We build end-of-line packing systems for food and household-goods packers, and our customers are replacing manual stacking. We request the design of a floor-standing palletizing arm with a gripper that handles up to three cartons at once.

1. Volume: 100 machines a year.
2. Cartons are closed and flat-topped, 380 mm wide, 480 mm long, 300 mm high and up to 25 kg. They arrive three abreast at 395 mm centres. Any one, two or three must be picked or released. Idle grips must stay 80 mm above the others.
3. Each carton must be held with a twofold reserve at 2 m/s² sideways, and stay held if air or control power fails.
4. Rated payload is 180 kg under a gripper of up to 100 kg, at full reach, since heavier grippers will follow. Grippers mount to ISO 9409-1-200-6-M12.
5. Reach is 2.9 m from the turning axis to the gripper mounting's axis. Pallets measure 1,200 × 1,000 × 150 mm, stand centred 2.0 m away and are stacked to 1.7 m above the floor.
6. Stations may stand anywhere around the machine, with no dead sector. Empty, it turns at 100°/s or more.
7. Cartons stay level everywhere, also with the power off. Positions repeat within ±1 mm.
8. The feet stand on our 1,100 mm square plinths, which are flush with the floor. Total mass is at most 2,000 kg. Our truck's forks are 125 × 40 mm, at 1,000 mm centres.
9. Supplies are 400 V three-phase, 10 kW, and air at 6 bar. We provide the control cabinet and the fence.
10. The halls have carton dust and damp cleaning.
11. Site fitters must be able to re-zero any axis without measuring equipment.

The maker should be a general machine builder with assembly, painting, machining, welding and sheet-metal work, and regular suppliers of mouldings, forgings, gears, castings, extrusions, heat treatment, rubber parts and electronics.

---

## Loads from the brief

The flange carries 280 kg: 180 kg of load and 100 kg of gripper. With the arm stretched level and the wrist held level by rods, this acts on the shoulder drive at the wrist pivot's distance, 2.7 m: 280 × 9.81 × 2.7 = 7.4 kN·m. The links bring the estimate to 13.0 kN·m. The elbow sees 280 × 9.81 × 1.4 = 3.8 kN·m, or 4.83 with the links.

A carton's centre lies 150 mm under the grip, so sideways acceleration tips it as well as pushing it.

## Layout

| Question | Chosen | Rejected, and why |
|---|---|---|
| Grip | vacuum from above | side clamps: only 15 mm lies between cartons |
| Level gripper | two parallelograms in series | driven tilt axis: must always hold 280 × 9.81 × 0.25 = 690 N·m, and level then depends on a brake |
| Elbow drive | motor at the elbow | crank and rod from the shoulder: over 135° of swing, a 350 mm crank has at best sin 22.5° of its lever at the ends, so 4.83 / (0.35 × 0.38) = 36 kN in the rod |
| Shoulder weight | gas balancer | drive alone: 13.0 kN·m against a 7.0 kN·m reducer |
| Waist drive | two motors, braced against each other | one motor: half the torque, and free tooth play |
| Waist stop | swinging lever | fixed lug: a 36 mm block and a 36 mm lug at 311 mm radius lose 13° |

## Reach and stacking height

The links are 1,300 and 1,400 mm long. The shoulder stands 270 mm ahead of the waist, and the flange 250 mm ahead of the wrist pivot. With the elbow's least bend of 10°, reach is 3.21 m.

The cups end 625 mm under the flange. On a 500 mm pedestal they rise to 1.92 m with the flange 2.43 m out, the farthest place a pallet row asks for. Without the pedestal they would stop at 1.42 m.

## Four axes

| Axis | Needed | Rated / peak | Speed | Motor speed |
|---|---|---|---|---|
| Waist | fast turning at full reach | 8.0 / 14 kN·m | 120°/s | 2,980 of 3,000 rpm |
| Shoulder | 6.98 kN·m after the balancer | 7.0 / 17.5 kN·m | 85°/s | 2,880 of 3,000 |
| Elbow | 4.83 kN·m | 4.9 / 12.25 kN·m | 110°/s | 2,920 of 3,000 |
| Flange | turning only | 0.78 / 2.34 kN·m | 260°/s | 4,420 of 4,500 |

**Waist.** Two 5.5 kW motors drive 38-tooth pinions on a 118-tooth slewing ring, through 48:1 gearboxes. They give 2 × 35 × 48 × 3.105 × 0.85 = 8.9 kN·m, less a tenth for bracing. Each tooth is cut 0.1 mm thin, so an unbraced mesh would have 0.2 mm of play, or 2.2 mm at full reach. The peak is limited by the tilt that the shoulder's bearings bear.

**Shoulder.** The lower arm hangs on one cheek, carried by the cycloidal reducer's own bearings. With the arm level, the balancer pulls 24.5 kN on a 248 mm lever, about 6.1 kN·m.

**Levelling rods.** The rear pins lie 360 mm from their axes, at 160° from forward. Over the arm's swing of 0 to 140°, the rod's lever is therefore 360 × sin 20° = 123 mm at both ends. The load alone then pulls 690 / 0.123 = 5.6 kN.

## Three lifting heads

Each head has twelve 54 mm cups in two rows, 58 mm apart. At 0.8 bar on 41 mm of bellows they hold 12 × 106 = 1,270 N, or 634 N a row. A 25 kg carton at 2 m/s² loads the worse row with 123 + 25 × 2 × 150/58 = 252 N, a reserve of 2.5.

A 50 mm cylinder with a 16 mm rod pulls 1,057 N at 6 bar, against 245 N of carton plus the head. Each head runs 100 mm on two rails, between shock absorbers.

## Materials and processes

At 100 a year, sand-casting patterns pay for the hollow links, while presses and dies do not for the plates. Castings get draft, cored rooms and machining stock on their seats. The castings beyond the elbow are aluminium, because the shoulder has no torque to spare.

| Pieces | Material | Process |
|---|---|---|
| Base, turntable, lower arm, elbow plate, rear rod | ductile iron | sand cast, milled |
| Forearm, front rod | A356 as cast | sand cast, milled |
| Wrist | A356-T6 | sand cast, hardened, milled |
| Pedestal | S235 | sawn and cut, welded, top faced |
| Fork pockets | S355 | cut, welded |
| Pinions, pins, waist stop parts | 42CrMo4 | turned or milled; pinions hobbed and hardened |
| Trunnions, tool flange, strikers | C45 | turned; strikers milled |
| Gripper plates and blocks, adapter | 6061-T6 | laser cut, milled or turned |
| Columns, vacuum bars | 6063-T6 | extruded profile, sawn, drilled |
| Covers, connector panel | DC01 | laser cut |
| Gaskets | NBR, foam | laser cut |

The main bought parts are the motors with brakes and absolute encoders, reducers, slewing ring, balancer, bearings, guides, cylinders, ejectors, cups, valve island and rotary union.

## Lines through turning joints

The harness lies in a loop inside the base and rises through the slewing ring, so 1.5 m of each line shares the twist. It ends in a junction box on the turntable. A conduit on the rear rod takes the arm's leads toward the elbow. A rotary union inside the gripper frame passes air, 24 V and the bus.

## Assembly and service

1. Join base, ring and turntable on trestles, where the inner ring screws are open from below, and set them on the pedestal.
2. Fit the waist drives, shoulder reducer, lower arm and shoulder motor.
3. Pin the balancer in with the arm upright, where it is shortest, and charge it later.
4. Add elbow plate, forearm, wrist and rods.
5. Lift the finished gripper onto the adapter's post.

Each axis has paired 8 mm reamed holes for a gauge: a pin, or at the flange a fork. The encoder cell is changed with the controller on.

## Check against the brief

1. **100 a year:** the chosen processes suit two machines a week; the shop hours for each are still to be worked out.
2. **One to three cartons, 80 mm clear:** met, 100 mm, if the working cups fold by less than 20 mm; to be measured.
3. **Twofold grip at 2 m/s²:** met by calculation, 2.5 at 0.8 bar; leakage through the board and sideways slip are to be tested. **Holding on failure:** missed when the air fails; to be tested when the 24 V fails. Without 24 V the ejectors run on; without air, non-return valves keep the vacuum and the cylinder valves lock, but nothing makes up what leaks through the board. Before release, an air tank behind a check valve must be added, to keep the ejectors running until the cartons are set down, and a pressure switch ahead of that valve, since the vacuum switches would notice the failure only once the tank is empty. Still to be worked out are the tank's volume, from the ejectors' use of air and the time that setting down takes, a place that leaves the base's cover within reach, and the switch's wiring.
4. **180 kg payload:** not shown: by estimate the shoulder has only 0.02 kN·m spare and the elbow 0.07, while nitrogen 10 °C colder than when charged costs the balancer 0.2 kN·m. The links must be weighed and the charge worked out for the coldest hall, or larger reducers chosen; the wrist's strength in a hard stop is to be tested (see weak spots). The gripper supplied lifts three 25 kg cartons, not 180 kg; its own mass is to be weighed against 100 kg. **Mounting:** bore, screws and pin met; the rim missed, 230 mm for the standard's 250, to which the tool flange must grow.
5. **Reach and stack:** met, 3.21 m against 2.9, and 1.92 m against 1.7.
6. **Full turn, 100°/s empty:** met, ±180° and 120°/s.
7. **Level:** met by the rods, which match the links' 1,300 and 1,400 mm and need no power. **±1 mm:** to be tested.
8. **Plinth:** met, 960 mm over the feet; the anchors' hold, 102 mm from the plinth's edge, must be calculated. **Mass:** not shown: the estimate, 1,840 kg without the air tank, is 8% under the limit; to be weighed, and the iron castings thinned if need be. **Forks:** met, openings 188 × 48 mm at 1,020 mm centres.
9. **Supply:** met only if the controller, in the buyer's cabinet, caps the machine's draw at 10 kW; the buyer is still to be asked. Without the cap, the shoulder alone would take 6.98 kN·m × 1.48 rad/s = 10.3 kW before losses at full load and speed, and the motors total 28 kW. The cap slows heavy lifts: at 60°/s the shoulder takes 6.98 × 1.05 / 0.85 = 8.6 kW, which leaves 1.4 kW for the motors' losses and the other axes. **Air:** cylinders and ejectors are sized for 6 bar; the lines' pressure loss is yet to be calculated.
10. **Dust and damp:** seals and gaskets fitted; to be tested.
11. **Re-zeroing:** met by the gauge holes.

Weak spots:

- Full waist speed at full reach gives 14 m/s² toward the axis. With 25 kg cartons the cups keep their twofold reserve only to 3 m/s², about 67°/s at 2.2 m, so the buyer's controller must hold loaded moves to 3 m/s².
- In a stop at the waist's peak torque, the wrist's blends are estimated at 88 MPa, which is about the yield of A356 as cast. Small spots at screw holes and fork corners go beyond it. The wrist is therefore hardened to T6 before it is milled, for a yield of about 165 MPa, 1.9 times the blends' stress, at the price of a furnace run and some warping. This needs a strain test before release, and a fatigue sum for everyday stops.

The model lacks the air tank with its check valve and pressure switch, and the gauge pin and fork.

design.py (build123d, millimetres) builds the pieces and their assembly, and ends with product, the parts list, where each made piece names the folder of its shop programs. Its other words: bodies: what moves as one, the first standing still; joins: how the copies of a body hold; joints: a tree, each at 0 in the pose drawn; stops: copies that meet at the end of a range; loops: pins that close a linkage; couples: gears, screws, belts and cables; followers: pushed along until they touch; cables: drawn only; order: each copy with the way it comes from, and how far; show: about six seconds of the product at work; stands: false if it is held, hung or bolted down; mounted: what a wall, door or bench holds; pushed: stays until it is moved on; yearly: how many are made in a year; spec: the ratings, loads, sizes and flows of such a product; drives: what moves each axis; tools: tool points with their payload. Part 1 of 6:

FILE: design.py
"""Four-axis palletizing arm on a pedestal, with a tool of three lifting vacuum heads.

Two upright motors turn the waist through one geared slewing ring. The lower arm hangs on a single
cheek with a gas balancer behind it, the forearm is driven at the elbow, and two parallelograms keep the wrist level.
The links are drawn in side view: x forward (or along the link), y up, z along the joint axes to the robot's right.
"""

import math
from collections import defaultdict
from functools import cache
from typing import NamedTuple

from build123d import *


# ---------------------------------------------------------------- kinds of feature and of bought unit

class Holes(NamedTuple):
    """Drilled holes that open toward `out`; with a thread length they are tapped, d is the thread's size, and a fine thread gives its pitch."""
    spots: list
    out: tuple
    d: float
    depth: float
    thread: float = 0
    sink: float = 0
    pitch: float = 0


class Seat(NamedTuple):
    """Milled round faces that look toward `out`, cut from `height` above; `mouth` is the height of a bore's lead-in."""
    spots: list
    out: tuple
    outer: float
    inner: float
    height: float
    mouth: float = 0


class Motor(NamedTuple):
    frame: float
    length: float
    cover_d: float
    cover_l: float
    spigot: float
    shaft: float
    key: float
    circle: float
    screw: int
    screw_l: int
    socket: float
    plug: int
    kg: float
    title: str


class Reducer(NamedTuple):
    """Lengths run along the axis from the back of the case's flange; `gap` is to the motor's face."""
    flange_d: float
    body_d: float
    output_d: float
    rear: float
    flange: float
    front: float
    face: float
    gap: float
    case_circle: float
    case_count: int
    case_screw: int
    output_screw: int
    output_angles: tuple
    ratio: float
    motor: Motor
    kg: float
    title: str
    pin: tuple = ()


UP, DOWN, EAST, WEST, NORTH, SOUTH = (0, 0, 1), (0, 0, -1), (1, 0, 0), (-1, 0, 0), (0, 1, 0), (0, -1, 0)
PITCH = {3: 0.5, 4: 0.7, 5: 0.8, 6: 1, 8: 1.25, 10: 1.5, 12: 1.75, 16: 2, 20: 2.5}
TAP_DRILL = {3: 2.5, 4: 3.3, 5: 4.2, 6: 5, 8: 6.8, 10: 8.5, 12: 10.2, 16: 14, 20: 17.5}
CLEAR = {3: 3.4, 4: 4.5, 5: 5.5, 6: 6.6, 8: 9, 10: 11, 12: 13.5, 16: 17.5, 20: 22}
HEAD = {3: 5.5, 4: 7, 5: 8.5, 6: 10, 8: 13, 10: 16, 12: 18, 16: 24, 20: 30}


def polar(r, angle):
    return r * math.cos(math.radians(angle)), r * math.sin(math.radians(angle))


def ring(d, count, z, start=0, centre=(0, 0)):
    return [(centre[0] + x, centre[1] + y, z) for x, y in (polar(d / 2, start + 360 * k / count) for k in range(count))]


def level(spots, z):
    return [(p[0], p[1], z) for p in spots]


def moved(frame, spots):
    return [tuple((frame * Pos(*p)).position) for p in spots]


def tapped(spots, out, size, thread):
    return Holes(spots, out, size, thread + math.ceil(3 * PITCH[size]), thread)


def tapped_through(spots, out, size, wall):
    return Holes(spots, out, size, wall, wall)


def cleared(spots, out, size, wall):
    return Holes(spots, out, CLEAR[size], wall)


def drill_size(holes):
    return holes.d if not holes.thread else holes.d - holes.pitch if holes.pitch else TAP_DRILL[holes.d]


def dowel_holes(spots, out, dowel, wall=0):
    """Reamed through a wall, or for half of a dowel (diameter, length)."""
    return Holes(spots, out, dowel[0], wall or dowel[1] / 2 + 2)


# ---------------------------------------------------------------- axes and pose

PEDESTAL_H = 500
SHOULDER_X, SHOULDER_Z = 270, 800
LOWER_ARM_L, FOREARM_L = 1300, 1400
NOSE_X, NOSE_DROP = 250, 290  # wrist pivot to the flange's face
REAR_PIN = (-338, 123)  # short side of the rear parallelogram
FRONT_PIN = (400, 280)  # short side of the front parallelogram
WAIST_ANGLE, LOWER_ARM_ANGLE, FOREARM_ANGLE = 35, 93.5, 11  # from the pedestal's front; above level

STOCK, DRAFT, CORE_DRAFT, BLEND, LEAD_IN, PLAY = 3, 2, 1, 12, 1, 0.04
EDGE_BREAK, TORCH_BREAK, WINDOW_RIM = 0.5, 1, 200  # on laser-cut and torch-cut plates that are too large to tumble; an opening with a longer rim is broken too
GAP = 0.05  # between the fixed and the moving part of a bought unit
FINE = 1.5  # pitch of the fine threads
DOWEL, LUG_DOWEL, TOOL_DOWEL, DOG_DOWEL = (12, 32), (6, 20), (12, 30), (16, 40)
DOWEL_SLOT = (16, 12.06)  # of two dowels, the second stands in a slot that points at the first
# A link is centred on its carrier by the spigot and clocked by one diamond pin, which leaves its hole 0.15 of room each way along the radius; the screws carry the torque.
DIAMOND_PIN, SMALL_DIAMOND_PIN = (12, 32), (8, 20)
DIAMOND_PLAY, DIAMOND_LAND, DIAMOND_FLANK, DIAMOND_ANGLE = 0.06, 0.2, 30, 120  # over the lands; a land's width in diameters; the flanks' slope; its place on the carrier
ZERO_PIN = 8  # two such holes line up across each joint, for the gauge pin by which its encoder is zeroed

# ---------------------------------------------------------------- drives

BIG_MOTOR = Motor(180, 215, 120, 48, 114.3, 35, 10, 200, 12, 35, 140, 40, 28, "5.5 kW 400 V, 35 Nm at 1500 rpm (105 peak), 3000 rpm at most, 180 flange")
LONG_MOTOR = BIG_MOTOR._replace(length=263, cover_d=100, socket=185, kg=35, title="7.5 kW 400 V, 48 Nm at 1500 rpm (119 peak), 3000 rpm at most, 180 flange")
SMALL_MOTOR = Motor(130, 155, 90, 38, 110, 22, 8, 145, 8, 30, 50, 23, 10, "2 kW 400 V, 9.5 Nm at 2000 rpm (29 peak), 4500 rpm at most, 130 flange")
MOTOR_NAMES = {BIG_MOTOR: "Large", LONG_MOTOR: "Long", SMALL_MOTOR: "Small"}
SHAFT_L, SPIGOT_H, MOTOR_FLANGE = 55, 6, 16
O_RING, O_RING_DEPTH, O_RING_GROOVE, O_RING_AT = 3, 2.3, 4, 10  # under each motor, and round the rear pilot of each reducer
REDUCERS = {
    "Waist": Reducer(238, 202, 179, 34, 25, 58, 70, 103, 220, 8, 10, 12, (-45, -15, 15, 45), 48, BIG_MOTOR, 30, "planetary flange gearbox, 1500 Nm (2500 peak), 3300 Nm of tilt, 4500 rpm in"),
    "Shoulder": Reducer(395, 353, 315, 62, 40, 90, 108, 135, 374, 24, 12, 16, (-40, -24, -8, 8, 24, 40), 203, LONG_MOTOR, 102, "cycloidal reducer size 700", DIAMOND_PIN),
    "Elbow": Reducer(325, 284, 253, 57, 35, 68, 90, 135, 304, 24, 12, 16, (-38, -19, 0, 19, 38), 159, LONG_MOTOR, 57, "cycloidal reducer size 500", DIAMOND_PIN),
    "Wrist": Reducer(189, 160, 140, 28, 18, 43, 52, 173, 174, 16, 8, 10, (-36, -12, 12, 36), 102, SMALL_MOTOR, 11, "cycloidal reducer size 100", SMALL_DIAMOND_PIN),
}
WAIST_RV, SHOULDER_RV, ELBOW_RV, WRIST_RV = REDUCERS.values()
PILOT_H = 4  # spigots that centre a link in a reducer's carrier
BORE_PLAY = 0.06  # on the bores for the two large reducers, whose pilots are ground h7
PORT = 10  # grease ports


def pilot_d(rv):
    return round(0.6 * rv.output_d)


def output_spots(rv, z):
    return [(*polar(round(0.38 * rv.output_d), gap + angle), z) for gap in (60, 180, 300) for angle in rv.output_angles]


def pin_spot(rv, z):
    return (*polar(round(0.44 * rv.output_d), DIAMOND_ANGLE), z)


def case_spots(rv, z):
    return ring(rv.case_circle, rv.case_count, z, 180 / rv.case_count)


def motor_spots(motor, z):
    return ring(motor.circle, 4, z, 45)


def motor_holes(motor, spots, out):
    """Blind, so that no grease passes the motor's O-ring."""
    return tapped(spots, out, motor.screw, motor.screw_l - MOTOR_FLANGE + math.ceil(1.5 * PITCH[motor.screw]))


def motor_seats(motor, spots, out):
    """A motor's face and the recess for its O-ring."""
    floor = [tuple(Vector(p) - Vector(out) * O_RING_DEPTH) for p in spots]
    return [Seat(spots, out, round(1.33 * motor.frame), motor.spigot - 20, STOCK), Seat(floor, out, motor.spigot + 8, motor.spigot - 36, O_RING_DEPTH)]


def spigot_bore(motor, spots, out, depth):
    """The bore that centres a motor, cut from the side of the wall that looks toward `out`."""
    return Seat([tuple(Vector(p) - Vector(out) * depth) for p in spots], out, motor.spigot, motor.spigot - 40, depth)


# ---------------------------------------------------------------- pedestal

PEDESTAL_W, PEDESTAL_T, PEDESTAL_HOLE = 840, 28, 540
PEDESTAL_PLATE, PEDESTAL_LAND = 30, 690  # the top is faced after welding, flat to 0.2; the land under the base stays as rolled
LEG, LEG_WALL, LEG_AT = 150, 6, 340
RAIL_W, RAIL_H, RAIL_WALL, RAIL_AT = 100, 60, 4, 353
LOW_RAIL = 90
BRACE, BRACE_T, BRACE_AT = 230, 10, 388
FOOT_W, FOOT_T, FOOT_AT, ANCHOR_AT = 240, 20, 360, 88
LEG_L, RAIL_L, VENT = PEDESTAL_H - PEDESTAL_T - FOOT_T, 2 * LEG_AT - LEG, 6

# ---------------------------------------------------------------- base

BASE_HALF, BASE_CUT, BASE_T = 395, 250, 40
BASE_BOLTS = [(sx * x, sy * y) for x, y in ((350, 245), (245, 350)) for sx in (-1, 1) for sy in (-1, 1)]
BASE_SPOT = BASE_T - 2
BASE_DOWELS = [(304, 304, 0), (-304, -304, 0)]
BASE_TOP, BASE_LIP = 355, 350
BASE_OUTSIDE = [(0, 30), (386, 30), (376, 48, 40), (326, 130, 200), (308, 198, 8), (297, 208, 6), (292, BASE_TOP + PILOT_H + STOCK), (0, BASE_TOP + PILOT_H + STOCK)]
BASE_INSIDE = [(0, -50), (356, -50), (356, 44, 40), (309, 126, 200), (281, 200, 30), (276, 305, 16), (241, 305, 4), (234, 332, 4), (212, 332), (212, BASE_LIP), (232, BASE_LIP), (233, 400), (0, 400)]
BASE_WALL = 16
BASE_FLOOR, FLOOR_OPENING = (12, 26), 470  # the harness's loop lies on it, above the foot
BASE_COVER_D, BASE_COVER_T, BASE_COVER_SCREWS = 520, 3, ring(496, 8, BASE_FLOOR[0])
DRAINS = ring(444, 12, BASE_LIP, 15)  # spent grease gathers on the base's cover, and comes away with it
PAD_X, PAD_Y, PAD_TOP = 372, (-170, 70), 225
FORK_BOLTS = [(348, y) for y in (-140, -50, 40)]
FORK_T, FORK_WEB_T, FORK_IN, FORK_OUT, FORK_Y = 25, 20, 302, 400, (-380, -100)
# It travels without its tool, facing forward, the lower arm at 70 degrees and the forearm 70 below level: its centre of gravity then lies between the loops.
LOOP_W, LOOP_H, LOOP_WALL, LOOP_CORNER, LOOP_L = 220, 80, 16, 24, 90  # one loop alone bears half the robot twice over
BOX_HALF, BOX_Y, BOX_TOP = 205, 450, 235  # connector housing at the back
PANEL, PANEL_T, PANEL_Z, PANEL_RIM = (380, 190), 4, 122, 30
HATCH, HATCH_T, HATCH_Y, HATCH_RIM = (240, 110), 4, 385, 25
FOAM_T, REBATE_W, REBATE_DEPTH = 6, 8, 4  # each cover lies on the casting, and squeezes its foam into a rebate
PANEL_SCREWS = [(x, y) for x in (-175, -60, 60, 175) for y in (-80, 80)]
HATCH_SCREWS = [(x, y) for x in (-109, 109) for y in (-44, 44)]
SOCKET_AT, SOCKET_D, SOCKET_FLANGE, SOCKET_HOLES, AIR_AT, AIR_THREAD = (-115, -40, 40), 50, 63.5, 49.2, 105, 12  # MS3102 shell size 36
SOCKET_KEYS = {"Power socket": 0, "Waist power socket": 110, "Signal socket": 250}
SHELF_Y, SHELF_W, SHELF_Z = 366, 24, (88, 108)  # a bar across the housing, to which the harness is clipped
SHELF_CLIPS = (180, 180, 0, 0)  # the way in which each clip's loop lies from its screw
SOCKET_SCREWS = [(sx * SOCKET_HOLES / 2, sy * SOCKET_HOLES / 2) for sx in (-1, 1) for sy in (-1, 1)]
BOARD, BOARD_T, BOARD_X, STANDOFF, STANDOFF_D = (90, 54), 1.6, -42, 10, 4.2
BOARD_HOLES = [(x, y) for x in (-40, 40) for y in (-22, 22)]
BOARD_PLUGS = [(28, 8), (-24, -14)]  # from the cell; to the encoders
PANEL_EARTH, FLOOR_EARTH, DECK_EARTH = (62, -46), (60, 404), (110, 190)
STUD_L, NUT_H, LOCK_WASHER_T, EARTH_LUG_T, EARTH_LUG_TAIL = 20, 5.2, 0.7, 1, (-22, 0, 4)
BATTERY_X, BATTERY_HOLES = 50, [(-32, 0), (32, 0)]
GREASE_ANGLE, GREASE_R, GREASE_Z, GREASE_CUP = 146, 300, 246, (36, 58)  # the slewing ring's grease cup lies below the stop lever's path
GREASE_DUCT_R, GREASE_DUCT_D = 278, 10  # from the cup up to the slewing ring's inlet
DOG_ANGLE, DOG_R, DOG_Z, DOG, DOG_T = -81, 300, 269, (58, 36), 19  # the amber block on the neck, which stops the waist
DOG_SCREWS, DOG_SUNK = [(-19, 0), (19, 0)], 10

# ---------------------------------------------------------------- waist

MODULE, RING_TEETH, PINION_TEETH, BACKLASH = 5, 118, 38, 0.1  # the two pinions are braced against each other, and take this play up
RING_H, RING_STEP, RACE_D, RING_BORE, RING_PILOT, RING_PLAY = 60, 10, 454, 340, 480, 0.06
RING_OUTER_BOLTS, RING_INNER_BOLTS, RING_BOLT_COUNT = 524, 388, 16
RING_TOP = BASE_TOP + RING_STEP + RING_H
WAIST_SEAL, WAIST_SEAL_Z, SKIRT_BORE_TOP = (580, 620, 18), 324, 350  # it shuts the gears' grease bath between the base's neck and the skirt, whose bore is ground to Ra 0.4 for its lip
WAIST_ZERO_Z, WAIST_ZERO_ANGLE, SKIRT_Z, SKIRT_R, NECK_R = 314, 160, 305, 322, 294
SKIRT_CORE = WAIST_SEAL[1] / 2 - STOCK
WAIST_DRIVES = [(-150, 360), (-150, -360)]
DECK, DECK_T, DECK_FLAT, DECK_PARTING, DRIVE_PAD = 523, 20, 316, 505, 530
DRIVE_SEAT, DRIVE_LEDGE = 492, 455
DRUM_OUTSIDE = [(0, SKIRT_Z), (SKIRT_R, SKIRT_Z, 4), (330, DECK_PARTING), (329, DECK, 12), (0, DECK)]
DRUM_INSIDE = [(0, 240), (SKIRT_CORE, 240), (SKIRT_CORE, SKIRT_BORE_TOP - 6), (311, SKIRT_BORE_TOP - 2), (314, DECK - DECK_T, -14), (216, DECK - DECK_T, -10), (215, RING_TOP - PILOT_H - STOCK), (160, RING_TOP - PILOT_H - STOCK), (160, RING_TOP + 10), (174, RING_TOP + 24), (172, DECK - DECK_T, -10), (0, DECK - DECK_T)]
CASE_BOTTOM, CASE_BLEND = 274, 240
#            z, radius at the drum, at a case
UPPER_WEB = [(440, 324, 144), (DECK_PARTING, 326, 148), (DECK - 6, 325, 147)]
LOWER_WEB = [(360, 319, 113), (442, 322, 118)]
CASE_OUTSIDE = [(0, CASE_BOTTOM - STOCK), (66, CASE_BOTTOM - STOCK, 14), (71, 342, 6), (117, 345, 14), (121, 420, 6), (147, 426, 14), (153, DECK_PARTING), (152, DRIVE_PAD + STOCK), (0, DRIVE_PAD + STOCK)]
CASE_INSIDE = [(0, 288), (54, 288, -8), (57, 357, -6), (106, 357, -5), (108, DRIVE_LEDGE, -3), (98, DRIVE_LEDGE), (98, DRIVE_SEAT + STOCK), (116, DRIVE_SEAT + STOCK), (117, 580), (0, 580)]
HARNESS_AT, HARNESS_D = (-48, 108), 84
HARNESS = [(28, (3, 20)), (25, (20, -10)), (18, (-20, -4)), (12, (-5, -24)), (5, (-26, 17))]  # shoulder and elbow, waist and wrist, signals, air, earth: size, and place in the grommet
GROMMET_D, GROMMET_T, GROMMET_SUNK = 94, 5, 4  # the junction box squeezes its rim
HARNESS_TURN, HARNESS_TURN_AT, HARNESS_LANES = 110, (-110, -115), (44, 13, -13, -32, -45)  # the loop on the base's floor, and each line's place in it
PINION_FACE, PINION_L, PINION_HUB, PINION_GRIP, PINION_RECESS = 56, 85, 172, 42, 90
MOUNT_D, MOUNT_H, MOUNT_CHAMFER, MOUNT_WALL, MOUNT_GRIP = 310, 90, 22, 40, 40
MOUNT_BOLTS, MOUNT_PORTS, MOUNT_PORT_DEPTH = ring(272, 6, 0), ring(198, 2, MOUNT_H, 90), 45
WAIST_MOTOR_TURN = 112  # the motors stand square to their radius
DECK_PORTS = [(*polar(MODULE * RING_TEETH / 2, angle), DECK) for angle in (-62, 62)]  # filler and vent of the bath, over the teeth
KEY_PORT, KEY_PORT_AT = 26, (*polar(RING_OUTER_BOLTS / 2, -80), DECK)  # each of the ring's outer screws passes under it
# The stop lever hangs at the back of the skirt. The stop block swings it aside until its buffer meets a rib, 2 degrees past either half turn of the waist.
LEVER_ANGLE, LEVER_R, LEVER_Z, LEVER_SWING = DOG_ANGLE + 270, 338, 482, 14
LEVER_W, LEVER_T, LEVER_HEAD, LEVER_L, LEVER_TOE, LEVER_BUFFER = 36, 40, 22, 212, (27, 18), 146
LEVER_PIN, LEVER_PLAY = (20, 16, 22), 0.3  # shoulder screw ISO 7379: shoulder, thread and its length
LEVER_RIB, LEVER_RIB_T, LEVER_RIB_H = (-172, -120), 20, 44  # foot and top of the flank that a buffer meets, below the pin

# ---------------------------------------------------------------- shoulder cheek, in side view about the shoulder axis

CHEEK_R, CHEEK_W, MOTOR_WALL = 205, SHOULDER_RV.gap, 35
CHEEK_FOOT, FOOT_BLEND = [(-215, -285, 6), (24, -285, 6)], 16
LUG_W, LUG_R = 40, 50  # lugs that carry a rod's pin
STOP_R, STOP_AT, OVERRUN, SHOULDER_SWING = 245, -30, 2, 140  # the arm's stop lug meets the cheek this far past each end of its swing
STOP_LUG, BUFFER_D, BUFFER_H, BUFFER_STUD = (60, 48, 48), 40, 16, 12
BALANCER_AT, BALANCER_Z, BALANCER_R = (-560, -50), 55, 42  # trunnions, the plane of the rod, and the lugs' radius
BALANCER_CRANK = (0, 290)  # the rod's pin on the lower arm
EAR_FOOT = [(-515, -285, 6), (-400, -285, 6)]  # of the second ear; the rib is the first
SHOULDER_ZERO = (180, 165)  # on the lower arm, which stands upright when it is pinned


def stop_corners(angle, side, radii, corner=6):
    """The rounded corners of a face that a buffer meets squarely when the lower arm stands at `angle`."""
    turn, aside = Rot(0, 0, angle + STOP_AT), side * (STOP_LUG[1] / 2 + BUFFER_H + corner)
    return [(x, y, corner) for x, y, z in moved(turn, [(r, aside, 0) for r in radii])]


RIB = [*stop_corners(SHOULDER_SWING + OVERRUN, 1, (100, 275)), (*REAR_PIN, LUG_R), (*BALANCER_AT, BALANCER_R), EAR_FOOT[0], (-100, -285, 6)]
RIB_POCKET = [(-225, 105, 14), (-285, 60, 14), (-470, -30, 20), (-480, -85, 20), (-250, -85, 14)]
RIB_KEY_HOLE = (-290, -18)  # for the key of the balancer's keeper screw
RIB_WINDOW = (-315, -190, 110, 110)  # for the cables
FOOT_POCKET = [(-184, -100, 6), (-190, -274, 20), (-8, -274, 20), (78, -168, 4), (0, -100)]
FRONT_STOP = [(60, -199, 6), *stop_corners(-OVERRUN, -1, (275, 170))]
CHEEK_PORTS = ring(290, 4, -CHEEK_W)

# ---------------------------------------------------------------- lower arm

ARM_FACE, ARM_PARTING, ARM_CREASE, ARM_BACK, ARM_WALL = 8, 107, 172, 238, 11
ARM_BEAD_W, ARM_BEAD_H = 12, 4  # a bead runs along the parting, and round the hub
#           x, half depth, z of the back
ARM_ROWS = [(0, 223, 200), (170, 196, 206), (330, 166, 234), (560, 140, ARM_BACK), (930, 123, ARM_BACK), (1170, 121, ARM_BACK), (LOWER_ARM_L, 121, ARM_BACK - 4)]
ARM_ROOM = (125, LOWER_ARM_L - 240)
ARM_NECK = [(86, 124, 6), (68, 166, 20), (38, 204, 10)]  # half of the way through to the elbow's hub: its walls are even, so that the riser on its back feeds them
ARM_BULKHEAD = (104, 20)  # half width and wall of the hollow's end, which follows the relief round the elbow
HUB_RING = [(0, 0), (216, 0), (215, 66), (199, 80), (200, 158), (150, 215), (0, 215)]  # the wall between the hub and the arm's hollow
HUB_BACK, HUB_WALL, HEAD_BACK, POCKET_R = 212, 32, 241, 138
ELBOW_FACE = -20  # of the forearm's hub
ELBOW_OUTPUT = ELBOW_FACE + ELBOW_RV.face
CROSS_ROLLER, ROLLER_PLAY, ROLLER_PROUD = (300, 360, 25), 0.1, 0.2  # RB30025; it stands proud of both seats, so that the rings clamp it
ROLLER_DEPTH = CROSS_ROLLER[2] - ROLLER_PROUD
HEAD_R, HEAD_LEDGE, HEAD_BLEND = 162, 92, 24  # the elbow's hub, z of its underside, and the round with which the arm runs into it
RELIEF_R, RELIEF_Z, RELIEF_ROOTS = 222, ARM_PARTING - 1, (8, 16)  # the groove in which the elbow plate turns, and its rounds at the hub and at the arm
RELIEF_END, RELIEF_END_ROOT = LOWER_ARM_L - 214, 40  # at both ends the groove runs out square to the arm's flanks
COVER_D, COVER_T, COVER_SCREWS = 314, 3, ring(296, 6, 0)
HUB_PORTS = [(0, 35), (0, -35)]
SHOULDER_STOP = Rot(0, 0, STOP_AT) * Pos(STOP_R, 0, 0)
ELBOW_STOP = Pos(LOWER_ARM_L - 340, -36, 0) * Rot(0, 0, 41)  # a lug behind the elbow's range
EARTH_AT = (380, 0)

# ---------------------------------------------------------------- balancer

BALANCER_D, BALANCER_BORE, BALANCER_ROD, BALANCER_PISTON = 100, 50, 25, 30
BALANCER_SHUT, BALANCER_STROKE, BALANCER_NOSE = 268, 420, 36  # from the trunnions to the eye; the collar's reach before them
# The balancer is 655 long with the lower arm level, and 681 with the forward buffer squashed flat: it is never the stop.
BALANCER_EYE, BALANCER_EYE_W, BALANCER_GAP = 72, 22, 3  # spherical bearings GE 30 in the eye and the collar
BALANCER_LUG = BALANCER_Z + BALANCER_EYE_W / 2 + BALANCER_GAP + LUG_W  # z of the outer face of the arm's lug
EAR_FACES = (-LUG_W, 2 * BALANCER_Z + LUG_W)
STUB_D, STUB_FLANGE, STUB_T, STUB_SCREWS, STUB_PLAY, KEEPER = 30, 76, 10, ring(58, 4, 0, 45), 0.2, (12, 37, 3)

# ---------------------------------------------------------------- elbow plate and rods

PLATE_R, PLATE_PARTING, PLATE_BACK = 205, 86, 103
BRIDGE, BRIDGE_WALL = [(-110, 280, 48), (-275, 220, 52)], 15  # a box that carries the rear rod's lug across the lower arm's path
LIFT_STOP, LIFT_STOP_AT, LIFT_POST = 20, (360, 146), (64, 56)  # the forearm's angle when its pad meets the buffer on the plate's post; that pad; the post
LIFT_POST_PLACE = Rot(0, 0, LIFT_STOP) * Pos(LIFT_STOP_AT[0], LIFT_STOP_AT[1] + BUFFER_H + LIFT_POST[1] / 2, 0)
PLATE_OUTLINE = [(0, 0, 130), (*FRONT_PIN, 44), (LIFT_POST_PLACE.position.X, LIFT_POST_PLACE.position.Y, 48), *BRIDGE, (-190, 131, -30)]
PLATE_PAD, PLATE_PAD_BACK = [(70, 235, 75), *BRIDGE, (-105, 198, 38)], 126  # it spreads the rear rod's moment round the bearing
ELBOW_ZERO = (215, 162)  # in the plate and in an ear of the forearm, which lies level when it is pinned
PLATE_HOLES = [(60, 270), (-10, 285), (100, 235)]
REAR_LUG_HOLES = [(-260, 158), (-285, 145)]
CLAMP_T, CLAMP_SCREWS, INNER_CLAMP, OUTER_CLAMP = 12, 16, (258, 318, 278), (342, 410, 386)  # bore, outside, screw circle
FRONT_LUG = 145  # z of the front pins' lugs
PIVOT_BEARING = (50, 90, 30.2)  # 3210-2RS
PIVOT_NIP, PIN_FIT, EYE_FIT = 0.3, 0.01, 0.03  # washer and cap clamp the rings; the pin is k5 and the eye N7
PIN_NOSE, PIN_NOSE_L, PIN_COLLAR, PIN_COLLAR_L, PIN_SCREW, WASHER_T = 40, 12, 62, 17, 16, 6
EYE_R, EYE_NEAR, EYE_FAR, EYE_HOLE, ROD_PARTING, ROD_WEB = 65, 5, 50, 78, 27, 12
CAP_D, CAP_T, CAP_CROWN, CAP_H, CAP_SCREWS = 124, 8, 92, 25, ring(110, 4, 0, 45)
ROD_BOW, ROD_KNEE, ROD_DEPTH, ROD_FLANGE, ROD_WIDE, ROD_RAMP = 165, 260, 110, 12, -40, (240, 370)
FRONT_ROD_DEPTH, FRONT_ROD_W, FRONT_ROD_ROUND = 60, 40, 3
CONDUIT_Y, CONDUIT_Z, CONDUIT_X, CONDUIT_D, CONDUIT_BORE, CONDUIT_NECK = -152, 130, (90, 520), 106, 50, 70
HOSE_D, WRIST_LINES_D, CLIP_W, CLIP_T = 36, 20, 20, 2  # the arm line and the tool line are such hoses
ROD_CLIPS = [((850, -168, EYE_FAR), -90, HOSE_D), ((950, CONDUIT_Y, EYE_FAR), 90, HOSE_D)]  # screw, the way of the loop, cable
BRACKET_T, BRACKET_L, BRACKET_W, BRACKET_HOLES, GLAND_L = 4, 215, 96, (140, 190), 115

# ---------------------------------------------------------------- forearm

FORE_HUB_R, FORE_PARTING, FORE_WALL, FORE_CORNER = 182, -36, 10, 34
FORE_BACK = ELBOW_FACE - ELBOW_RV.gap
#            x, y0, y1, z0, z1
FORE_ROWS = [(40, -160, 160, -148, -24), (250, -122, 140, -146, -18), (480, -88, 128, -128, 0), (800, -62, 112, -98, 44), (1120, -56, 86, -68, 76), (FOREARM_L, -56, 58, -56, 86)]
FORE_RING = [(0, 0), (174, 0), (172, -62), (156, -76), (156, -170), (0, -170)]  # the hub's wall
FORE_ROOM, FORE_WINDOWS = (128, 1362), [(470, 20), (790, 25), (1100, 15)]
WINDOW_D, WINDOW_BOSS_D, WINDOW_BOSS_H = 60, 124, 8  # a boss stands round each window, on both sides of the wall
FORE_BOX_X = 262
FORE_EAR_X, FORE_EAR_T, FORE_BOSS = (680, 1000), 20, (1200, 12, -80)  # for cable clips
FORE_PORTS = ring(260, 2, FORE_BACK, 90)
WRIST_BEARING, WRIST_SEAL = (60, 95, 23), (70, 95, 8)  # 32012
KNUCKLE_R, KNUCKLE_MID, KNUCKLE_HALF, KNUCKLE_BORE, KNUCKLE_SEAT = 70, 15, 79, 80, 32
KNUCKLE_THROAT, KNUCKLE_BELLY = 86, 36  # the shoulder that a 32012's cage clears; half the length of the room between

# ---------------------------------------------------------------- wrist; heights are above the flange's face

FORK_GAP, FORK_W = 6, 40
FORK_FACES = [KNUCKLE_MID + side * (KNUCKLE_HALF + FORK_GAP + FORK_W) for side in (1, -1)]
FORK_SWELL, FORK_RAMP = 6, (100, 160)  # horn and cheek are thicker round the trunnions; x between which that runs out
TRUNNION_FACES = [FORK_FACES[0] + FORK_SWELL, FORK_FACES[1] - FORK_SWELL]
FLANGE_D, FLANGE_T, FLANGE_BORE, FLANGE_CIRCLE = 230, 25, 125, 200  # bore, screws and pin of ISO 9409-1-200-6-M12
WRIST_SEAT = FLANGE_T + WRIST_RV.face
WRIST_TOP, WRIST_WALL = WRIST_SEAT + WRIST_RV.gap, 26
WRIST_PORTS = ring(152, 2, WRIST_TOP, 90)
BARREL_OUTSIDE = [(0, 40), (111, 40, 4), (112, 104), (116, 110, 4), (117, 190, 200), (123, WRIST_TOP + STOCK, 4), (0, WRIST_TOP + STOCK)]
BARREL_INSIDE = [(0, 10), (101, 10), (101, WRIST_SEAT - STOCK), (77, WRIST_SEAT - STOCK), (77, 108), (102, 120, 8), (104, WRIST_TOP - WRIST_WALL, 10), (52, WRIST_TOP - WRIST_WALL), (52, 280), (0, 280)]
FORK_END = (10, 0, KNUCKLE_R + 8)  # of horn and cheek, which are widest ahead of the trunnions' bores
HORN = [FORK_END, (215, -110, 45), (295, -110, 45), (*FRONT_PIN, 44), (170, 150, -110)]
HORN_DATUM = (FRONT_PIN[0], FRONT_PIN[1] + 41, FORK_FACES[0] - FORK_W / 2)  # a flat on its tip
WRIST_CHEEK = [FORK_END, (190, -125, 30), (204, -70, 30), (198, -18, -20), (100, 16, 50)]
NECK_BOTTOM, NECK_FOOT, NECK_TOP, NECK_BLEND = -82, -68, 24, 24  # a wall that ties the cheek to the horn, on a foot that runs into the barrel
NECK = [(85, NECK_BOTTOM, 16), (180, NECK_BOTTOM, 6), (180, NECK_FOOT, 6), (122, NECK_FOOT, 6), (122, NECK_TOP, 6), (91, NECK_TOP, 16), (85, 0, 40)]  # its top leans clear of the forearm
NECK_HOLES = [(110, NECK_TOP, z) for z in (-25, 55)]
HOSE_Y, HOSE_AT = -42, (302, -135)
HOSE_THREAD, HOSE_FITTING_L = 25, 34
#            z, x0, x1, y0
HOSE_LUG = [(-40, 200, 356, -190), (-90, 232, 348, -122), (-135, 254, 343, -94), (-178, 264, 340, -86)]
TRUNNION_D, TRUNNION_T, TRUNNION_PILOT, TRUNNION_BORE, TRUNNION_SCREWS = 124, 12, 76, 40, ring(102, 6, 0)
SHIM_T = 0.5  # chosen at assembly from 0.2 to 0.8, to preload the tapered bearings
HORN_HOLES = [(180, 5), (220, -10), (320, 40), (342, 130)]  # along the horn's middle, where it is least stressed

# ---------------------------------------------------------------- tool: z down from the flange's face, -y its front

PLATE_T, ADAPTER_T = 12, 20
TOP_Z = -ADAPTER_T - PLATE_T
SWIVEL, SWIVEL_TOP, SWIVEL_L, SWIVEL_GAP = (120, 190, 240), -36, 110, 8  # bore, between rotor and stator, outside
HUB_Z, HUB_T, HUB_HALF, HUB_REAR = SWIVEL_TOP - SWIVEL_L, 20, 152, 104  # the frame hangs by this plate on the adapter's post, under the swivel
HUB_BOLTS, TOOL_DOWELS = ring(90, 6, HUB_Z), ring(90, 2, HUB_Z, 90)
HUB_SIDE_SCREWS, HUB_FRONT_SCREWS = (-112, -62, -12, 38), (-135, -100, 100, 135)
SWIVEL_CIRCLE, SWIVEL_PORT, SWIVEL_REACH = 160, 22, 142
SWIVEL_SCREWS = [polar(SWIVEL_CIRCLE / 2, angle) for angle in (10, 170, 240, 300)]
SWIVEL_PORTS = [polar(SWIVEL_CIRCLE / 2, angle) for angle in (120, 60)]  # air, bus
SWIVEL_INLETS = [(*polar(131, angle), -76) for angle in (72, 58)]  # air, bus: on the stator, open from above, under the wrist's hose lug
TORQUE_ARM, TORQUE_ARM_Y, TORQUE_ARM_Z, TORQUE_ARM_SCREWS = (30, 10), 126, (-66, 126), (80, 112)
CROSS_HALF, CROSS_H, CROSS_FRONT = 505, 288, -160
CROSS_BACK = CROSS_FRONT + PLATE_T
CROSS_WINDOW, CROSS_WINDOW_AT = (80, 210), (210, -168)
TOP_REAR = 40
GUSSET_X, GUSSET_L, GUSSET_H, GUSSET_RIM = (-495, 495), 186, 278, 26
CHEEK_X = [side * (HUB_HALF + PLATE_T / 2) for side in (-1, 1)]
GUSSET_TOP_SCREWS, GUSSET_FRONT_SCREWS = (40, 140), (45, 130, 215)
CROSS_TOP_SCREWS = (-440, -330, -220, -80, 80, 220, 330, 440)
HEAD_X, STROKE = (-395, 0, 395), 100
HEAD_W, COLUMN_T, COLUMN_TOP, COLUMN_L, GUIDE_X = 130, 32, -22, 463, 46
COLUMN_FRONT = CROSS_FRONT - COLUMN_T
COLUMN_SCREWS = (-70, -290)
GUIDE_H, RAIL, RAIL_TOP, RAIL_PITCH, RAIL_HOLES = 24, (15, 12.5, 400), -60, 120, 4  # size 15 profile rail
CARRIAGE, CARRIAGE_Z, CARRIAGE_HOLES = (34, 40), (-108, -236), 26
SLIDE_BACK = COLUMN_FRONT - GUIDE_H
SLIDE_FRONT, SLIDE_TOP, SLIDE_BOTTOM = SLIDE_BACK - PLATE_T, -25, -512
BEAM_X, BEAM_D, BEAM_H = (-135, 68), 75, 45
CYLINDER_AT, CYLINDER_W, CYLINDER_L, CYLINDER_HOLES, CYLINDER_BORE, PISTON_ROD = (-100, -200), 66, 150, 46.5, 50, 16  # ISO 21287
CYLINDER_STROKE = STROKE + 5  # the shock absorbers stop the head before the piston reaches a cap
COUPLING_TOP, COUPLING_D, COUPLING_L = -176, 28, 26
LUG_TOP, LUG_SIZE, LUG_SCREWS, LUG_RELIEF = COUPLING_TOP - COUPLING_L, (55, 45, 50), (-8, -42), 16
STOP_SIZE, STOP_Y = (HEAD_W, 76, 20), -176
SHOCK_D, SHOCK_L, SHOCK_IN, SHOCK_Y = 14, 70, 18, (COLUMN_FRONT + SLIDE_BACK) / 2  # between the rails
STRIKER, STRIKER_T, STRIKER_SUNK, STRIKER_SCREWS = (54, 20), 20, 11, [(-16, 0), (16, 0)]
SENSOR_Z, SENSOR_SCREWS = (-117, -162, -350), (-184, -170)
SADDLE_Y, SADDLE_T, SADDLE_SCREWS = (-345, -115), 20, [(x, y) for x in (-48, 48) for y in (-330, -128)]
KNEE_L, KNEE_H, KNEE_RIM = 88, 140, 16
KNEE_FRONT_SCREWS, KNEE_FOOT_SCREWS, SLIDE_FOOT_SCREWS = (30, 95), (25, 60), (-40, 40)
BAR_W, BAR_H, BAR_Y, BAR_WALL, CHAMBER_W = 116, 48, (-379, 5), 8, 76
BAR_TOP = SLIDE_BOTTOM - SADDLE_T
BAR_MID = BAR_TOP - BAR_H / 2
BAR_END_SCREWS = [(x, z) for x in (-46, 46) for z in (-16, 16)]
BLUE_T, END_T, END_GASKET_T, END_GAP = 30, 6, 2, 1.6  # the screws squeeze the gasket to the gap
CUP_D, CUP_H, CUP_THREAD = 54, 45, 10
CUPS = [(x, -347 + 64 * k) for x in (-29, 29) for k in range(6)]
EJECTOR_Y, EJECTOR_THREAD, SWITCH_THREAD = -35, 16, 10
ISLAND, ISLAND_Z, ISLAND_SCREWS = (230, 60, 90), -222, [(x, z) for x in (-105, 105) for z in (-30, 30)]

# ---------------------------------------------------------------- where the links stand

BASE = Pos(0, 0, PEDESTAL_H)
TURNTABLE = BASE * Rot(0, 0, WAIST_ANGLE - 90)
CHEEK = Pos(SHOULDER_X, 0, SHOULDER_Z) * Rot(90, 0, 0)  # on the turntable
SHOULDER = TURNTABLE * CHEEK
LOWER_ARM = SHOULDER * Rot(0, 0, LOWER_ARM_ANGLE)
ELBOW = LOWER_ARM * Pos(LOWER_ARM_L, 0, 0) * Rot(0, 0, -LOWER_ARM_ANGLE)
FOREARM = ELBOW * Rot(0, 0, FOREARM_ANGLE)
WRIST = FOREARM * Pos(FOREARM_L, 0, 0) * Rot(0, 0, -FOREARM_ANGLE)
NOSE = Pos(NOSE_X, -NOSE_DROP, 0) * Rot(-90, 0, 0)  # on the wrist
TOOL = WRIST * NOSE * Rot(0, 0, 90 - WAIST_ANGLE)
FLIP = Rot(180, 0, 0)
REAR_ROD = SHOULDER * Pos(*REAR_PIN, -LUG_W) * Rot(0, 0, LOWER_ARM_ANGLE) * FLIP
FRONT_ROD = ELBOW * Pos(*FRONT_PIN, FRONT_LUG) * Rot(0, 0, FOREARM_ANGLE)


# ---------------------------------------------------------------- sketches and features that many pieces use

def outline(corners):
    """A polygon; a corner's third number is its radius, or with a minus its bevel."""
    with BuildSketch() as sketch:
        Polygon(*[c[:2] for c in corners], align=None)
        for x, y, size in (c for c in corners if len(c) > 2):
            (fillet if size > 0 else chamfer)(sketch.vertices().sort_by_distance((x, y, 0))[0], abs(size))
    face = sketch.face()
    return face if face.normal_at().Z > 0 else -face


def belt(circles, grow=0):
    """The outline of a belt laid counter-clockwise round circles (x, y, r); with a negative r it runs behind that one."""
    circles = [(Vector(x, y), r + grow) for x, y, r in circles]
    normals = []
    for (a, ra), (b, rb) in zip(circles, circles[1:] + circles[:1]):
        normals.append(math.degrees(math.atan2((b - a).Y, (b - a).X) - math.acos((ra - rb) / (b - a).length)))
    with BuildSketch() as sketch:
        with BuildLine():
            for k, (centre, r) in enumerate(circles):
                start, end, (onward, next_r) = normals[k - 1], normals[k], circles[(k + 1) % len(circles)]
                sweep = (end - start) % 360 if r > 0 else -((start - end) % 360)
                ThreePointArc(*[centre + polar(r, start + sweep * part) for part in (0, 0.5, 1)])
                Line(centre + polar(r, end), onward + polar(next_r, end))
        make_face()
    return sketch.face()


def oblong(x0, x1, y0, y1, radius=0):
    return outline([(x, y, radius) if radius else (x, y) for x, y in ((x0, y0), (x1, y0), (x1, y1), (x0, y1))])


def disc(d, at=(0, 0)):
    return Face(Wire.make_circle(d / 2, Plane.XY.shift_origin(at)))


def prism(face, z0, z1, taper=0, mode=Mode.ADD):
    """Extrudes a face from z0 to z1; with a taper it narrows toward z1."""
    face = Pos(0, 0, z0) * (face if z1 > z0 else -face)
    extrude(face, abs(z1 - z0), taper=taper, mode=mode)


def drafted(face, z0, parting, z1):
    """A cast body that is widest at the parting."""
    prism(face, parting, z0, DRAFT)
    prism(face, parting, z1, DRAFT)


def spin(profile, at=Location(), mode=Mode.ADD):
    """Revolves a profile of (r, z) about the z of `at`."""
    revolve(at * (Plane.XZ * outline(profile)), Axis(at), mode=mode)


def tube(bore, d, z0, z1, at=Location(), mode=Mode.ADD):
    spin([(bore / 2, z0), (d / 2, z0), (d / 2, z1), (bore / 2, z1)], at, mode)


def facing(spot, out):
    """The place at a spot whose z points along `out`."""
    return Plane(spot, z_dir=out).location


def drill(*groups):
    for holes in groups:
        with Locations(*[facing(spot, holes.out) for spot in holes.spots]):
            if holes.thread:
                Hole(holes.d / 2, holes.thread)
            if holes.sink:
                CounterSinkHole(holes.d / 2, holes.sink / 2, holes.depth, 90)
            elif holes.depth > holes.thread:
                Hole(drill_size(holes) / 2, holes.depth)


def machine(*seats):
    for seat in seats:
        r, top = seat.outer / 2, seat.height + 0.5
        wall = [(r, seat.mouth - LEAD_IN), (r + LEAD_IN, seat.mouth), (r + LEAD_IN, top)] if seat.mouth else [(r, top)]
        for spot in seat.spots:
            spin([(seat.inner / 2, 0), (r, 0), *wall, (seat.inner / 2, top)], facing(spot, seat.out), Mode.SUBTRACT)


def finished(body, room, seats, holes):
    """A casting: its body less its cored room, milled and drilled."""
    with BuildPart() as part:
        add(body)
        if room:
            add(room, mode=Mode.SUBTRACT)
        machine(*seats)
        drill(*holes)
    return part.part


def turned(profile, seats=(), holes=()):
    with BuildPart() as part:
        spin(profile)
        machine(*seats)
        drill(*holes)
    return part.part


def plate(face, thickness, holes=(), seats=()):
    with BuildPart() as part:
        extrude(face, thickness)
        machine(*seats)
        drill(*holes)
    return part.part


def dowel_slot(first, second):
    """The slot for the second of two dowels."""
    with BuildSketch() as sketch:
        with Locations(second[:2]):
            SlotOverall(*DOWEL_SLOT, rotation=math.degrees(math.atan2(second[1] - first[1], second[0] - first[0])))
    return sketch.face()


def windows_of(face):
    return [wire for wire in face.inner_wires() if wire.length > WINDOW_RIM]


def broken_plate(face, thickness, holes=(), size=EDGE_BREAK):
    """A plate whose outline and windows are broken on both sides."""
    with BuildPart() as part:
        extrude(face, thickness)
        chamfer([edge for side in part.faces().filter_by(Axis.Z) for wire in (side.outer_wire(), *windows_of(side)) for edge in wire.edges()], size)
        drill(*holes)
    return part.part


def pierced(face, *openings):
    with BuildSketch() as sketch:
        add(face)
        add(list(openings), mode=Mode.SUBTRACT)
    return sketch.face()


def between(rows, x):
    """The row at x, on the straight line between its neighbours."""
    a, b = next((a, b) for a, b in zip(rows, rows[1:]) if a[0] <= x <= b[0])
    return tuple(u + (v - u) * (x - a[0]) / (b[0] - a[0]) for u, v in zip(a, b))


def stations(rows, first, last):
    return [between(rows, first), *[row for row in rows if first + 40 < row[0] < last - 40], between(rows, last)]


def gear_outline(teeth):
    """Involute teeth of 20 degrees, the first one on +x."""
    pitch = MODULE * teeth / 2
    base, root, tip = pitch * math.cos(math.radians(20)), pitch - 1.25 * MODULE, pitch + MODULE
    involute = lambda r: math.sqrt((r / base) ** 2 - 1) - math.acos(base / r)
    half = lambda r: math.degrees((math.pi * MODULE / 2 - BACKLASH) / (2 * pitch) + involute(pitch) - involute(max(r, base)))
    radii, step = [root + (tip - root) * k / 6 for k in range(7)], 360 / teeth
    with BuildSketch() as sketch:
        with BuildLine():
            for angle in (k * step for k in range(teeth)):
                Spline([polar(r, angle - half(r)) for r in radii])
                RadiusArc(polar(tip, angle - half(tip)), polar(tip, angle + half(tip)), -tip)
                Spline([polar(r, angle + half(r)) for r in radii[::-1]])
                RadiusArc(polar(root, angle + half(root)), polar(root, angle + step - half(root)), -root)
        make_face()
    return sketch.face()


def pin_seats(spots, out, face_d):
    """A lug's face and the bore that locates a rod's pin."""
    floor = [tuple(Vector(p) - Vector(out) * (PIN_NOSE_L + 1)) for p in spots]
    return [Seat(spots, out, face_d, 0, STOCK), Seat(floor, out, PIN_NOSE, 0, PIN_NOSE_L + 1, PIN_NOSE_L + 1)]


def stub_seats(spot, out):
    """A lug's face, and the bore through it for a pin of the balancer."""
    return [Seat([spot], out, STUB_FLANGE + 4, 0, STOCK), Seat([tuple(Vector(spot) - Vector(out) * (LUG_W + 1))], out, PIN_NOSE, 0, LUG_W + 1, LUG_W + 1)]


def stub_holes(spot, out):
    return tapped(moved(facing(spot, out), STUB_SCREWS), out, 6, 12)


def clip_centre(d):
    return d / 2 + 17, 0, d / 2 + 3


# ---------------------------------------------------------------- pedestal

PEDESTAL_TOP_FACE = Seat([(0, 0, PEDESTAL_T)], UP, 1200, PEDESTAL_LAND, PEDESTAL_PLATE - PEDESTAL_T)
PEDESTAL_TOP_FIXTURE = [Holes(ring(610, 8, PEDESTAL_PLATE), UP, 8, PEDESTAL_PLATE)]  # hold it while it is faced
PEDESTAL_TOP_HOLES = [tapped_through(level(BASE_BOLTS, PEDESTAL_T), UP, 20, PEDESTAL_T), dowel_holes(level(BASE_DOWELS, PEDESTAL_T), UP, DOWEL, PEDESTAL_T)]
LEG_HOLES = [Holes([(-LEG / 2, 0, LEG_L / 2)], WEST, VENT, LEG_WALL)]  # vent
PEDESTAL_RAIL_HOLES = [Holes([(0, -RAIL_H / 2, RAIL_L / 2)], SOUTH, VENT, RAIL_WALL)]  # vent


def hollow_section(w, h, wall, corner=0):
    corner = corner or 2 * wall
    return pierced(oblong(-w / 2, w / 2, -h / 2, h / 2, corner), oblong(wall - w / 2, w / 2 - wall, wall - h / 2, h / 2 - wall, corner - wall))


def pedestal_top_outline():
    half = PEDESTAL_W / 2
    return pierced(oblong(-half, half, -half, half, 8), disc(PEDESTAL_HOLE))  # the base's cover is reached through it


def make_pedestal_top():
    with BuildPart() as part:
        extrude(pedestal_top_outline(), PEDESTAL_PLATE)
        machine(PEDESTAL_TOP_FACE)
        underside, faced, land = part.faces().filter_by(Axis.Z).sort_by(Axis.Z)
        chamfer([*underside.edges(), *faced.outer_wire().edges(), *land.inner_wires().edges()], TORCH_BREAK)
        drill(*PEDESTAL_TOP_FIXTURE, *PEDESTAL_TOP_HOLES)
    return part.part


def make_pedestal_leg():
    return plate(hollow_section(LEG, LEG, LEG_WALL), LEG_L, LEG_HOLES)

def make_pedestal_rail():
    return plate(hollow_section(RAIL_W, RAIL_H, RAIL_WALL), RAIL_L, PEDESTAL_RAIL_HOLES)


def make_pedestal_brace():
    return plate(outline([(15, 0), (BRACE, 0), (BRACE, 12), (12, BRACE), (0, BRACE), (0, 15)]), BRACE_T)


def make_pedestal_foot():
    half = FOOT_W / 2
    anchors = [disc(26, at) for at in ((ANCHOR_AT, ANCHOR_AT), (-ANCHOR_AT, ANCHOR_AT), (ANCHOR_AT, -ANCHOR_AT))]
    return plate(pierced(oblong(-half, half, -half, half, 12), *anchors), FOOT_T)


# ---------------------------------------------------------------- base

PANEL_PLACE = Pos(0, BOX_Y, PANEL_Z) * Rot(-90, 0, 0)
HATCH_PLACE = Pos(0, HATCH_Y, BOX_TOP)
GREASE_PLACE = Rot(0, 0, GREASE_ANGLE) * Pos(GREASE_R, 0, GREASE_Z) * Rot(0, 90, 0)
DOG_PLACE = Rot(0, 0, DOG_ANGLE) * Pos(DOG_R, 0, DOG_Z) * Rot(0, 90, 0)
FORK_SPOTS = [(side * x, y, PAD_TOP) for side in (-1, 1) for x, y in FORK_BOLTS]
HARNESS_CLIPS = [(Pos(x, SHELF_Y, SHELF_Z[1]) * Rot(0, 0, turn) * Pos(-clip_centre(d)[0], 0, 0), d) for (d, at), x, turn in zip(HARNESS, (*SOCKET_AT, AIR_AT), SHELF_CLIPS)]
BASE_SEATS = {
    "foot": [Seat([(0, 0, 0)], DOWN, 1004, 704, STOCK)],
    "ring": [Seat([(0, 0, BASE_TOP + PILOT_H)], UP, 600, 456, STOCK), Seat([(0, 0, BASE_TOP)], UP, 600, RING_PILOT - RING_PLAY, PILOT_H),
             Seat([(0, 0, WAIST_SEAL_Z)], UP, WAIST_SEAL[1], WAIST_SEAL[0], BASE_TOP - WAIST_SEAL_Z)],
    "bolts": [Seat(level(BASE_BOLTS, BASE_SPOT), UP, 44, 0, BASE_T - BASE_SPOT)],
}
BASE_DRAINS = [Holes(DRAINS, UP, 8, BASE_LIP - 332)]
BASE_SLOT_DEPTH = DOWEL[1] / 2 + 2
BASE_REAMED = [dowel_holes(BASE_DOWELS[:1], DOWN, DOWEL), Holes([(*polar(NECK_R, WAIST_ZERO_ANGLE - 90), WAIST_ZERO_Z)], (*polar(1, WAIST_ZERO_ANGLE - 90), 0), ZERO_PIN, 12),
               dowel_holes(moved(DOG_PLACE, [(0, 0, 0)]), (*polar(1, DOG_ANGLE), 0), DOG_DOWEL)]
BASE_HOLES = [
    cleared(level(BASE_BOLTS, BASE_SPOT), UP, 20, BASE_SPOT),
    tapped(ring(RING_OUTER_BOLTS, RING_BOLT_COUNT, BASE_TOP), UP, 16, 34),
    tapped(FORK_SPOTS, UP, 16, 28),
    tapped_through([tuple(place.position) for place, d in HARNESS_CLIPS], UP, 8, SHELF_Z[1] - SHELF_Z[0]),
    tapped(moved(PANEL_PLACE, level(PANEL_SCREWS, 0)), NORTH, 6, 10),
    tapped(moved(HATCH_PLACE, level(HATCH_SCREWS, 0)), UP, 6, 10),
    Holes(moved(GREASE_PLACE, [(0, 0, 0)]), (*polar(1, GREASE_ANGLE), 0), PORT, GREASE_R - GREASE_DUCT_R, 13),
    Holes([(*polar(GREASE_DUCT_R, GREASE_ANGLE), BASE_TOP)], UP, GREASE_DUCT_D, BASE_TOP - GREASE_Z + 7),
    tapped_through([(*FLOOR_EARTH, 0)], DOWN, 6, BASE_WALL),
    tapped_through(BASE_COVER_SCREWS, DOWN, 6, BASE_FLOOR[1] - BASE_FLOOR[0]),
    tapped(moved(DOG_PLACE, level(DOG_SCREWS, 0)), (*polar(1, DOG_ANGLE), 0), 10, 24),
    *BASE_REAMED,
]


def centred(size, inset=0, radius=8):
    return oblong(inset - size[0] / 2, size[0] / 2 - inset, inset - size[1] / 2, size[1] / 2 - inset, radius)


@cache
def base_body():
    corners = [(BASE_HALF, -BASE_CUT), (BASE_HALF, BASE_CUT), (BASE_CUT, BASE_HALF), (-BASE_CUT, BASE_HALF)]
    with BuildPart() as body:
        prism(outline([(side * x, side * y, 16) for side in (1, -1) for x, y in corners]), -STOCK, BASE_T, DRAFT)
        spin(BASE_OUTSIDE)
        prism(oblong(-PAD_X - 7, PAD_X + 7, PAD_Y[0] - 7, PAD_Y[1] + 7, 28), BASE_T - 5, PAD_TOP, DRAFT)
        with BuildSketch(Plane.XZ.offset(-BOX_Y)):
            add(outline([(-BOX_HALF - 8, -STOCK), (BOX_HALF + 8, -STOCK), (BOX_HALF, BOX_TOP, 12), (-BOX_HALF, BOX_TOP, 12)]))
        extrude(amount=BOX_Y - 150)
        for angle, r, z in ((GREASE_ANGLE, GREASE_R, GREASE_Z + 22), (DOG_ANGLE, DOG_R, DOG_Z + DOG[0] / 2 + 2)):
            extrude(Rot(0, 0, angle) * (Plane.YZ.offset(r - 32) * outline([(-23, 190), (23, 190), (20, z, 4), (-20, z, 4)])), 32)
    return body.part


@cache
def base_room():
    with BuildPart() as room:
        spin(BASE_INSIDE)
        prism(oblong(BASE_WALL - PAD_X, PAD_X - BASE_WALL, PAD_Y[0] + BASE_WALL, PAD_Y[1] - BASE_WALL, 14), BASE_T, PAD_TOP - 42)
        prism(oblong(BASE_WALL - BOX_HALF, BOX_HALF - BASE_WALL, 150, BOX_Y - BASE_WALL, 10), BASE_WALL, BOX_TOP - BASE_WALL)
        for place, size, rim in ((PANEL_PLACE, PANEL, PANEL_RIM), (HATCH_PLACE, HATCH, HATCH_RIM)):
            extrude(place * centred(size, rim), 30, both=True)
            extrude(place * centred(size, rim - REBATE_W, 8 + REBATE_W), REBATE_DEPTH, both=True)
        prism(Rot(0, 0, GREASE_ANGLE) * oblong(GREASE_DUCT_R - 14, GREASE_R, -15, 15), GREASE_Z - 24, BASE_TOP, mode=Mode.SUBTRACT)
        prism(oblong(-BOX_HALF, BOX_HALF, SHELF_Y - SHELF_W / 2, SHELF_Y + SHELF_W / 2), *SHELF_Z, mode=Mode.SUBTRACT)
        prism(Rot(0, 0, DOG_ANGLE) * oblong(DOG_R - 34, DOG_R, -34, 34, 6), DOG_Z - 40, BASE_TOP, mode=Mode.SUBTRACT)
        tube(FLOOR_OPENING, 2 * BASE_INSIDE[1][0] + 4, *BASE_FLOOR, mode=Mode.SUBTRACT)
    return room.part


def make_base():
    with BuildPart() as part:
        add(finished(base_body(), base_room(), sum(BASE_SEATS.values(), []), BASE_DRAINS + BASE_HOLES))
        prism(dowel_slot(*BASE_DOWELS), 0, BASE_SLOT_DEPTH, mode=Mode.SUBTRACT)
    return part.part


def base_cover_outline():
    return pierced(disc(BASE_COVER_D), *[disc(CLEAR[6], at[:2]) for at in BASE_COVER_SCREWS])


def make_base_cover():
    return broken_plate(base_cover_outline(), BASE_COVER_T)


DOG_SPOTS = level(DOG_SCREWS, DOG_T - DOG_SUNK)
DOG_SEATS, DOG_HOLES = [Seat(DOG_SPOTS, UP, 17, 0, DOG_SUNK)], [cleared(DOG_SPOTS, UP, 10, DOG_T - DOG_SUNK), dowel_holes([(0, 0, DOG_T)], UP, DOG_DOWEL, DOG_T)]


def make_stop_block():
    return plate(centred(DOG, radius=3), DOG_T, DOG_HOLES, DOG_SEATS)


FORK_HOLES = [cleared(level(FORK_BOLTS, FORK_T), UP, 16, FORK_T)]


def fork_plate_outline():
    return outline([(FORK_OUT, FORK_Y[0]), (FORK_OUT, PAD_Y[1] - 8, 8), (FORK_IN, PAD_Y[1] - 8, 8), (FORK_IN, PAD_Y[0], 30), (FORK_OUT - 50, FORK_Y[0], 8)])


def make_fork_plate():
    return broken_plate(fork_plate_outline(), FORK_T, FORK_HOLES, TORCH_BREAK)


def make_fork_web():
    return plate(oblong(*FORK_Y, 0, LOOP_H - FORK_T), FORK_WEB_T)


def make_fork_loop():
    return plate(hollow_section(LOOP_W, LOOP_H, LOOP_WALL, LOOP_CORNER), LOOP_L)


PANEL_HOLES = [tapped_through([(at + x, y, PANEL_T) for at in SOCKET_AT for x, y in SOCKET_SCREWS], UP, 4, PANEL_T), Holes([(*PANEL_EARTH, PANEL_T)], UP, 6, PANEL_T)]
STANDOFFS = [(BOARD_X + x, y, HATCH_T) for x, y in BOARD_HOLES] + [(BATTERY_X + x, y, HATCH_T) for x, y in BATTERY_HOLES]
HATCH_HOLES = [Holes(STANDOFFS, UP, STANDOFF_D, HATCH_T)]


def connector_panel_outline():
    return pierced(centred(PANEL), *[disc(CLEAR[6], at) for at in PANEL_SCREWS], *[disc(SOCKET_D + 1, (x, 0)) for x in SOCKET_AT], disc(AIR_THREAD + 0.5, (AIR_AT, 0)))


def make_connector_panel():
    return broken_plate(connector_panel_outline(), PANEL_T, PANEL_HOLES)


def foam_frame(size, rim):
    return plate(pierced(centred(size, rim - REBATE_W + 1, 7 + REBATE_W), centred(size, rim)), FOAM_T)


def make_panel_gasket():
    return foam_frame(PANEL, PANEL_RIM)


def battery_hatch_outline():
    return pierced(centred(HATCH), *[disc(CLEAR[6], at) for at in HATCH_SCREWS])


def make_battery_hatch():
    return plate(battery_hatch_outline(), HATCH_T, HATCH_HOLES)


def make_hatch_gasket():
    return foam_frame(HATCH, HATCH_RIM)


def make_battery_board():
    return plate(pierced(centred(BOARD, radius=0), *[disc(3.2, at) for at in BOARD_HOLES]), BOARD_T)


# ---------------------------------------------------------------- turntable

WAIST_BOX, WAIST_BOX_AT = (200, 140, 130), (-100, 128)
HARNESS_BLOCK, HARNESS_BLOCK_Z = (16, 90, -67, 18), (80, 110)  # the terminals over the grommet, on which the harness ends
FORE_BOX = (110, 130, 90)
BOX_EAR, BOX_EAR_T = 15, 6


def box_ears(size):
    return [(side * (size[0] / 2 + BOX_EAR), side * (20 - size[1] / 2)) for side in (-1, 1)]
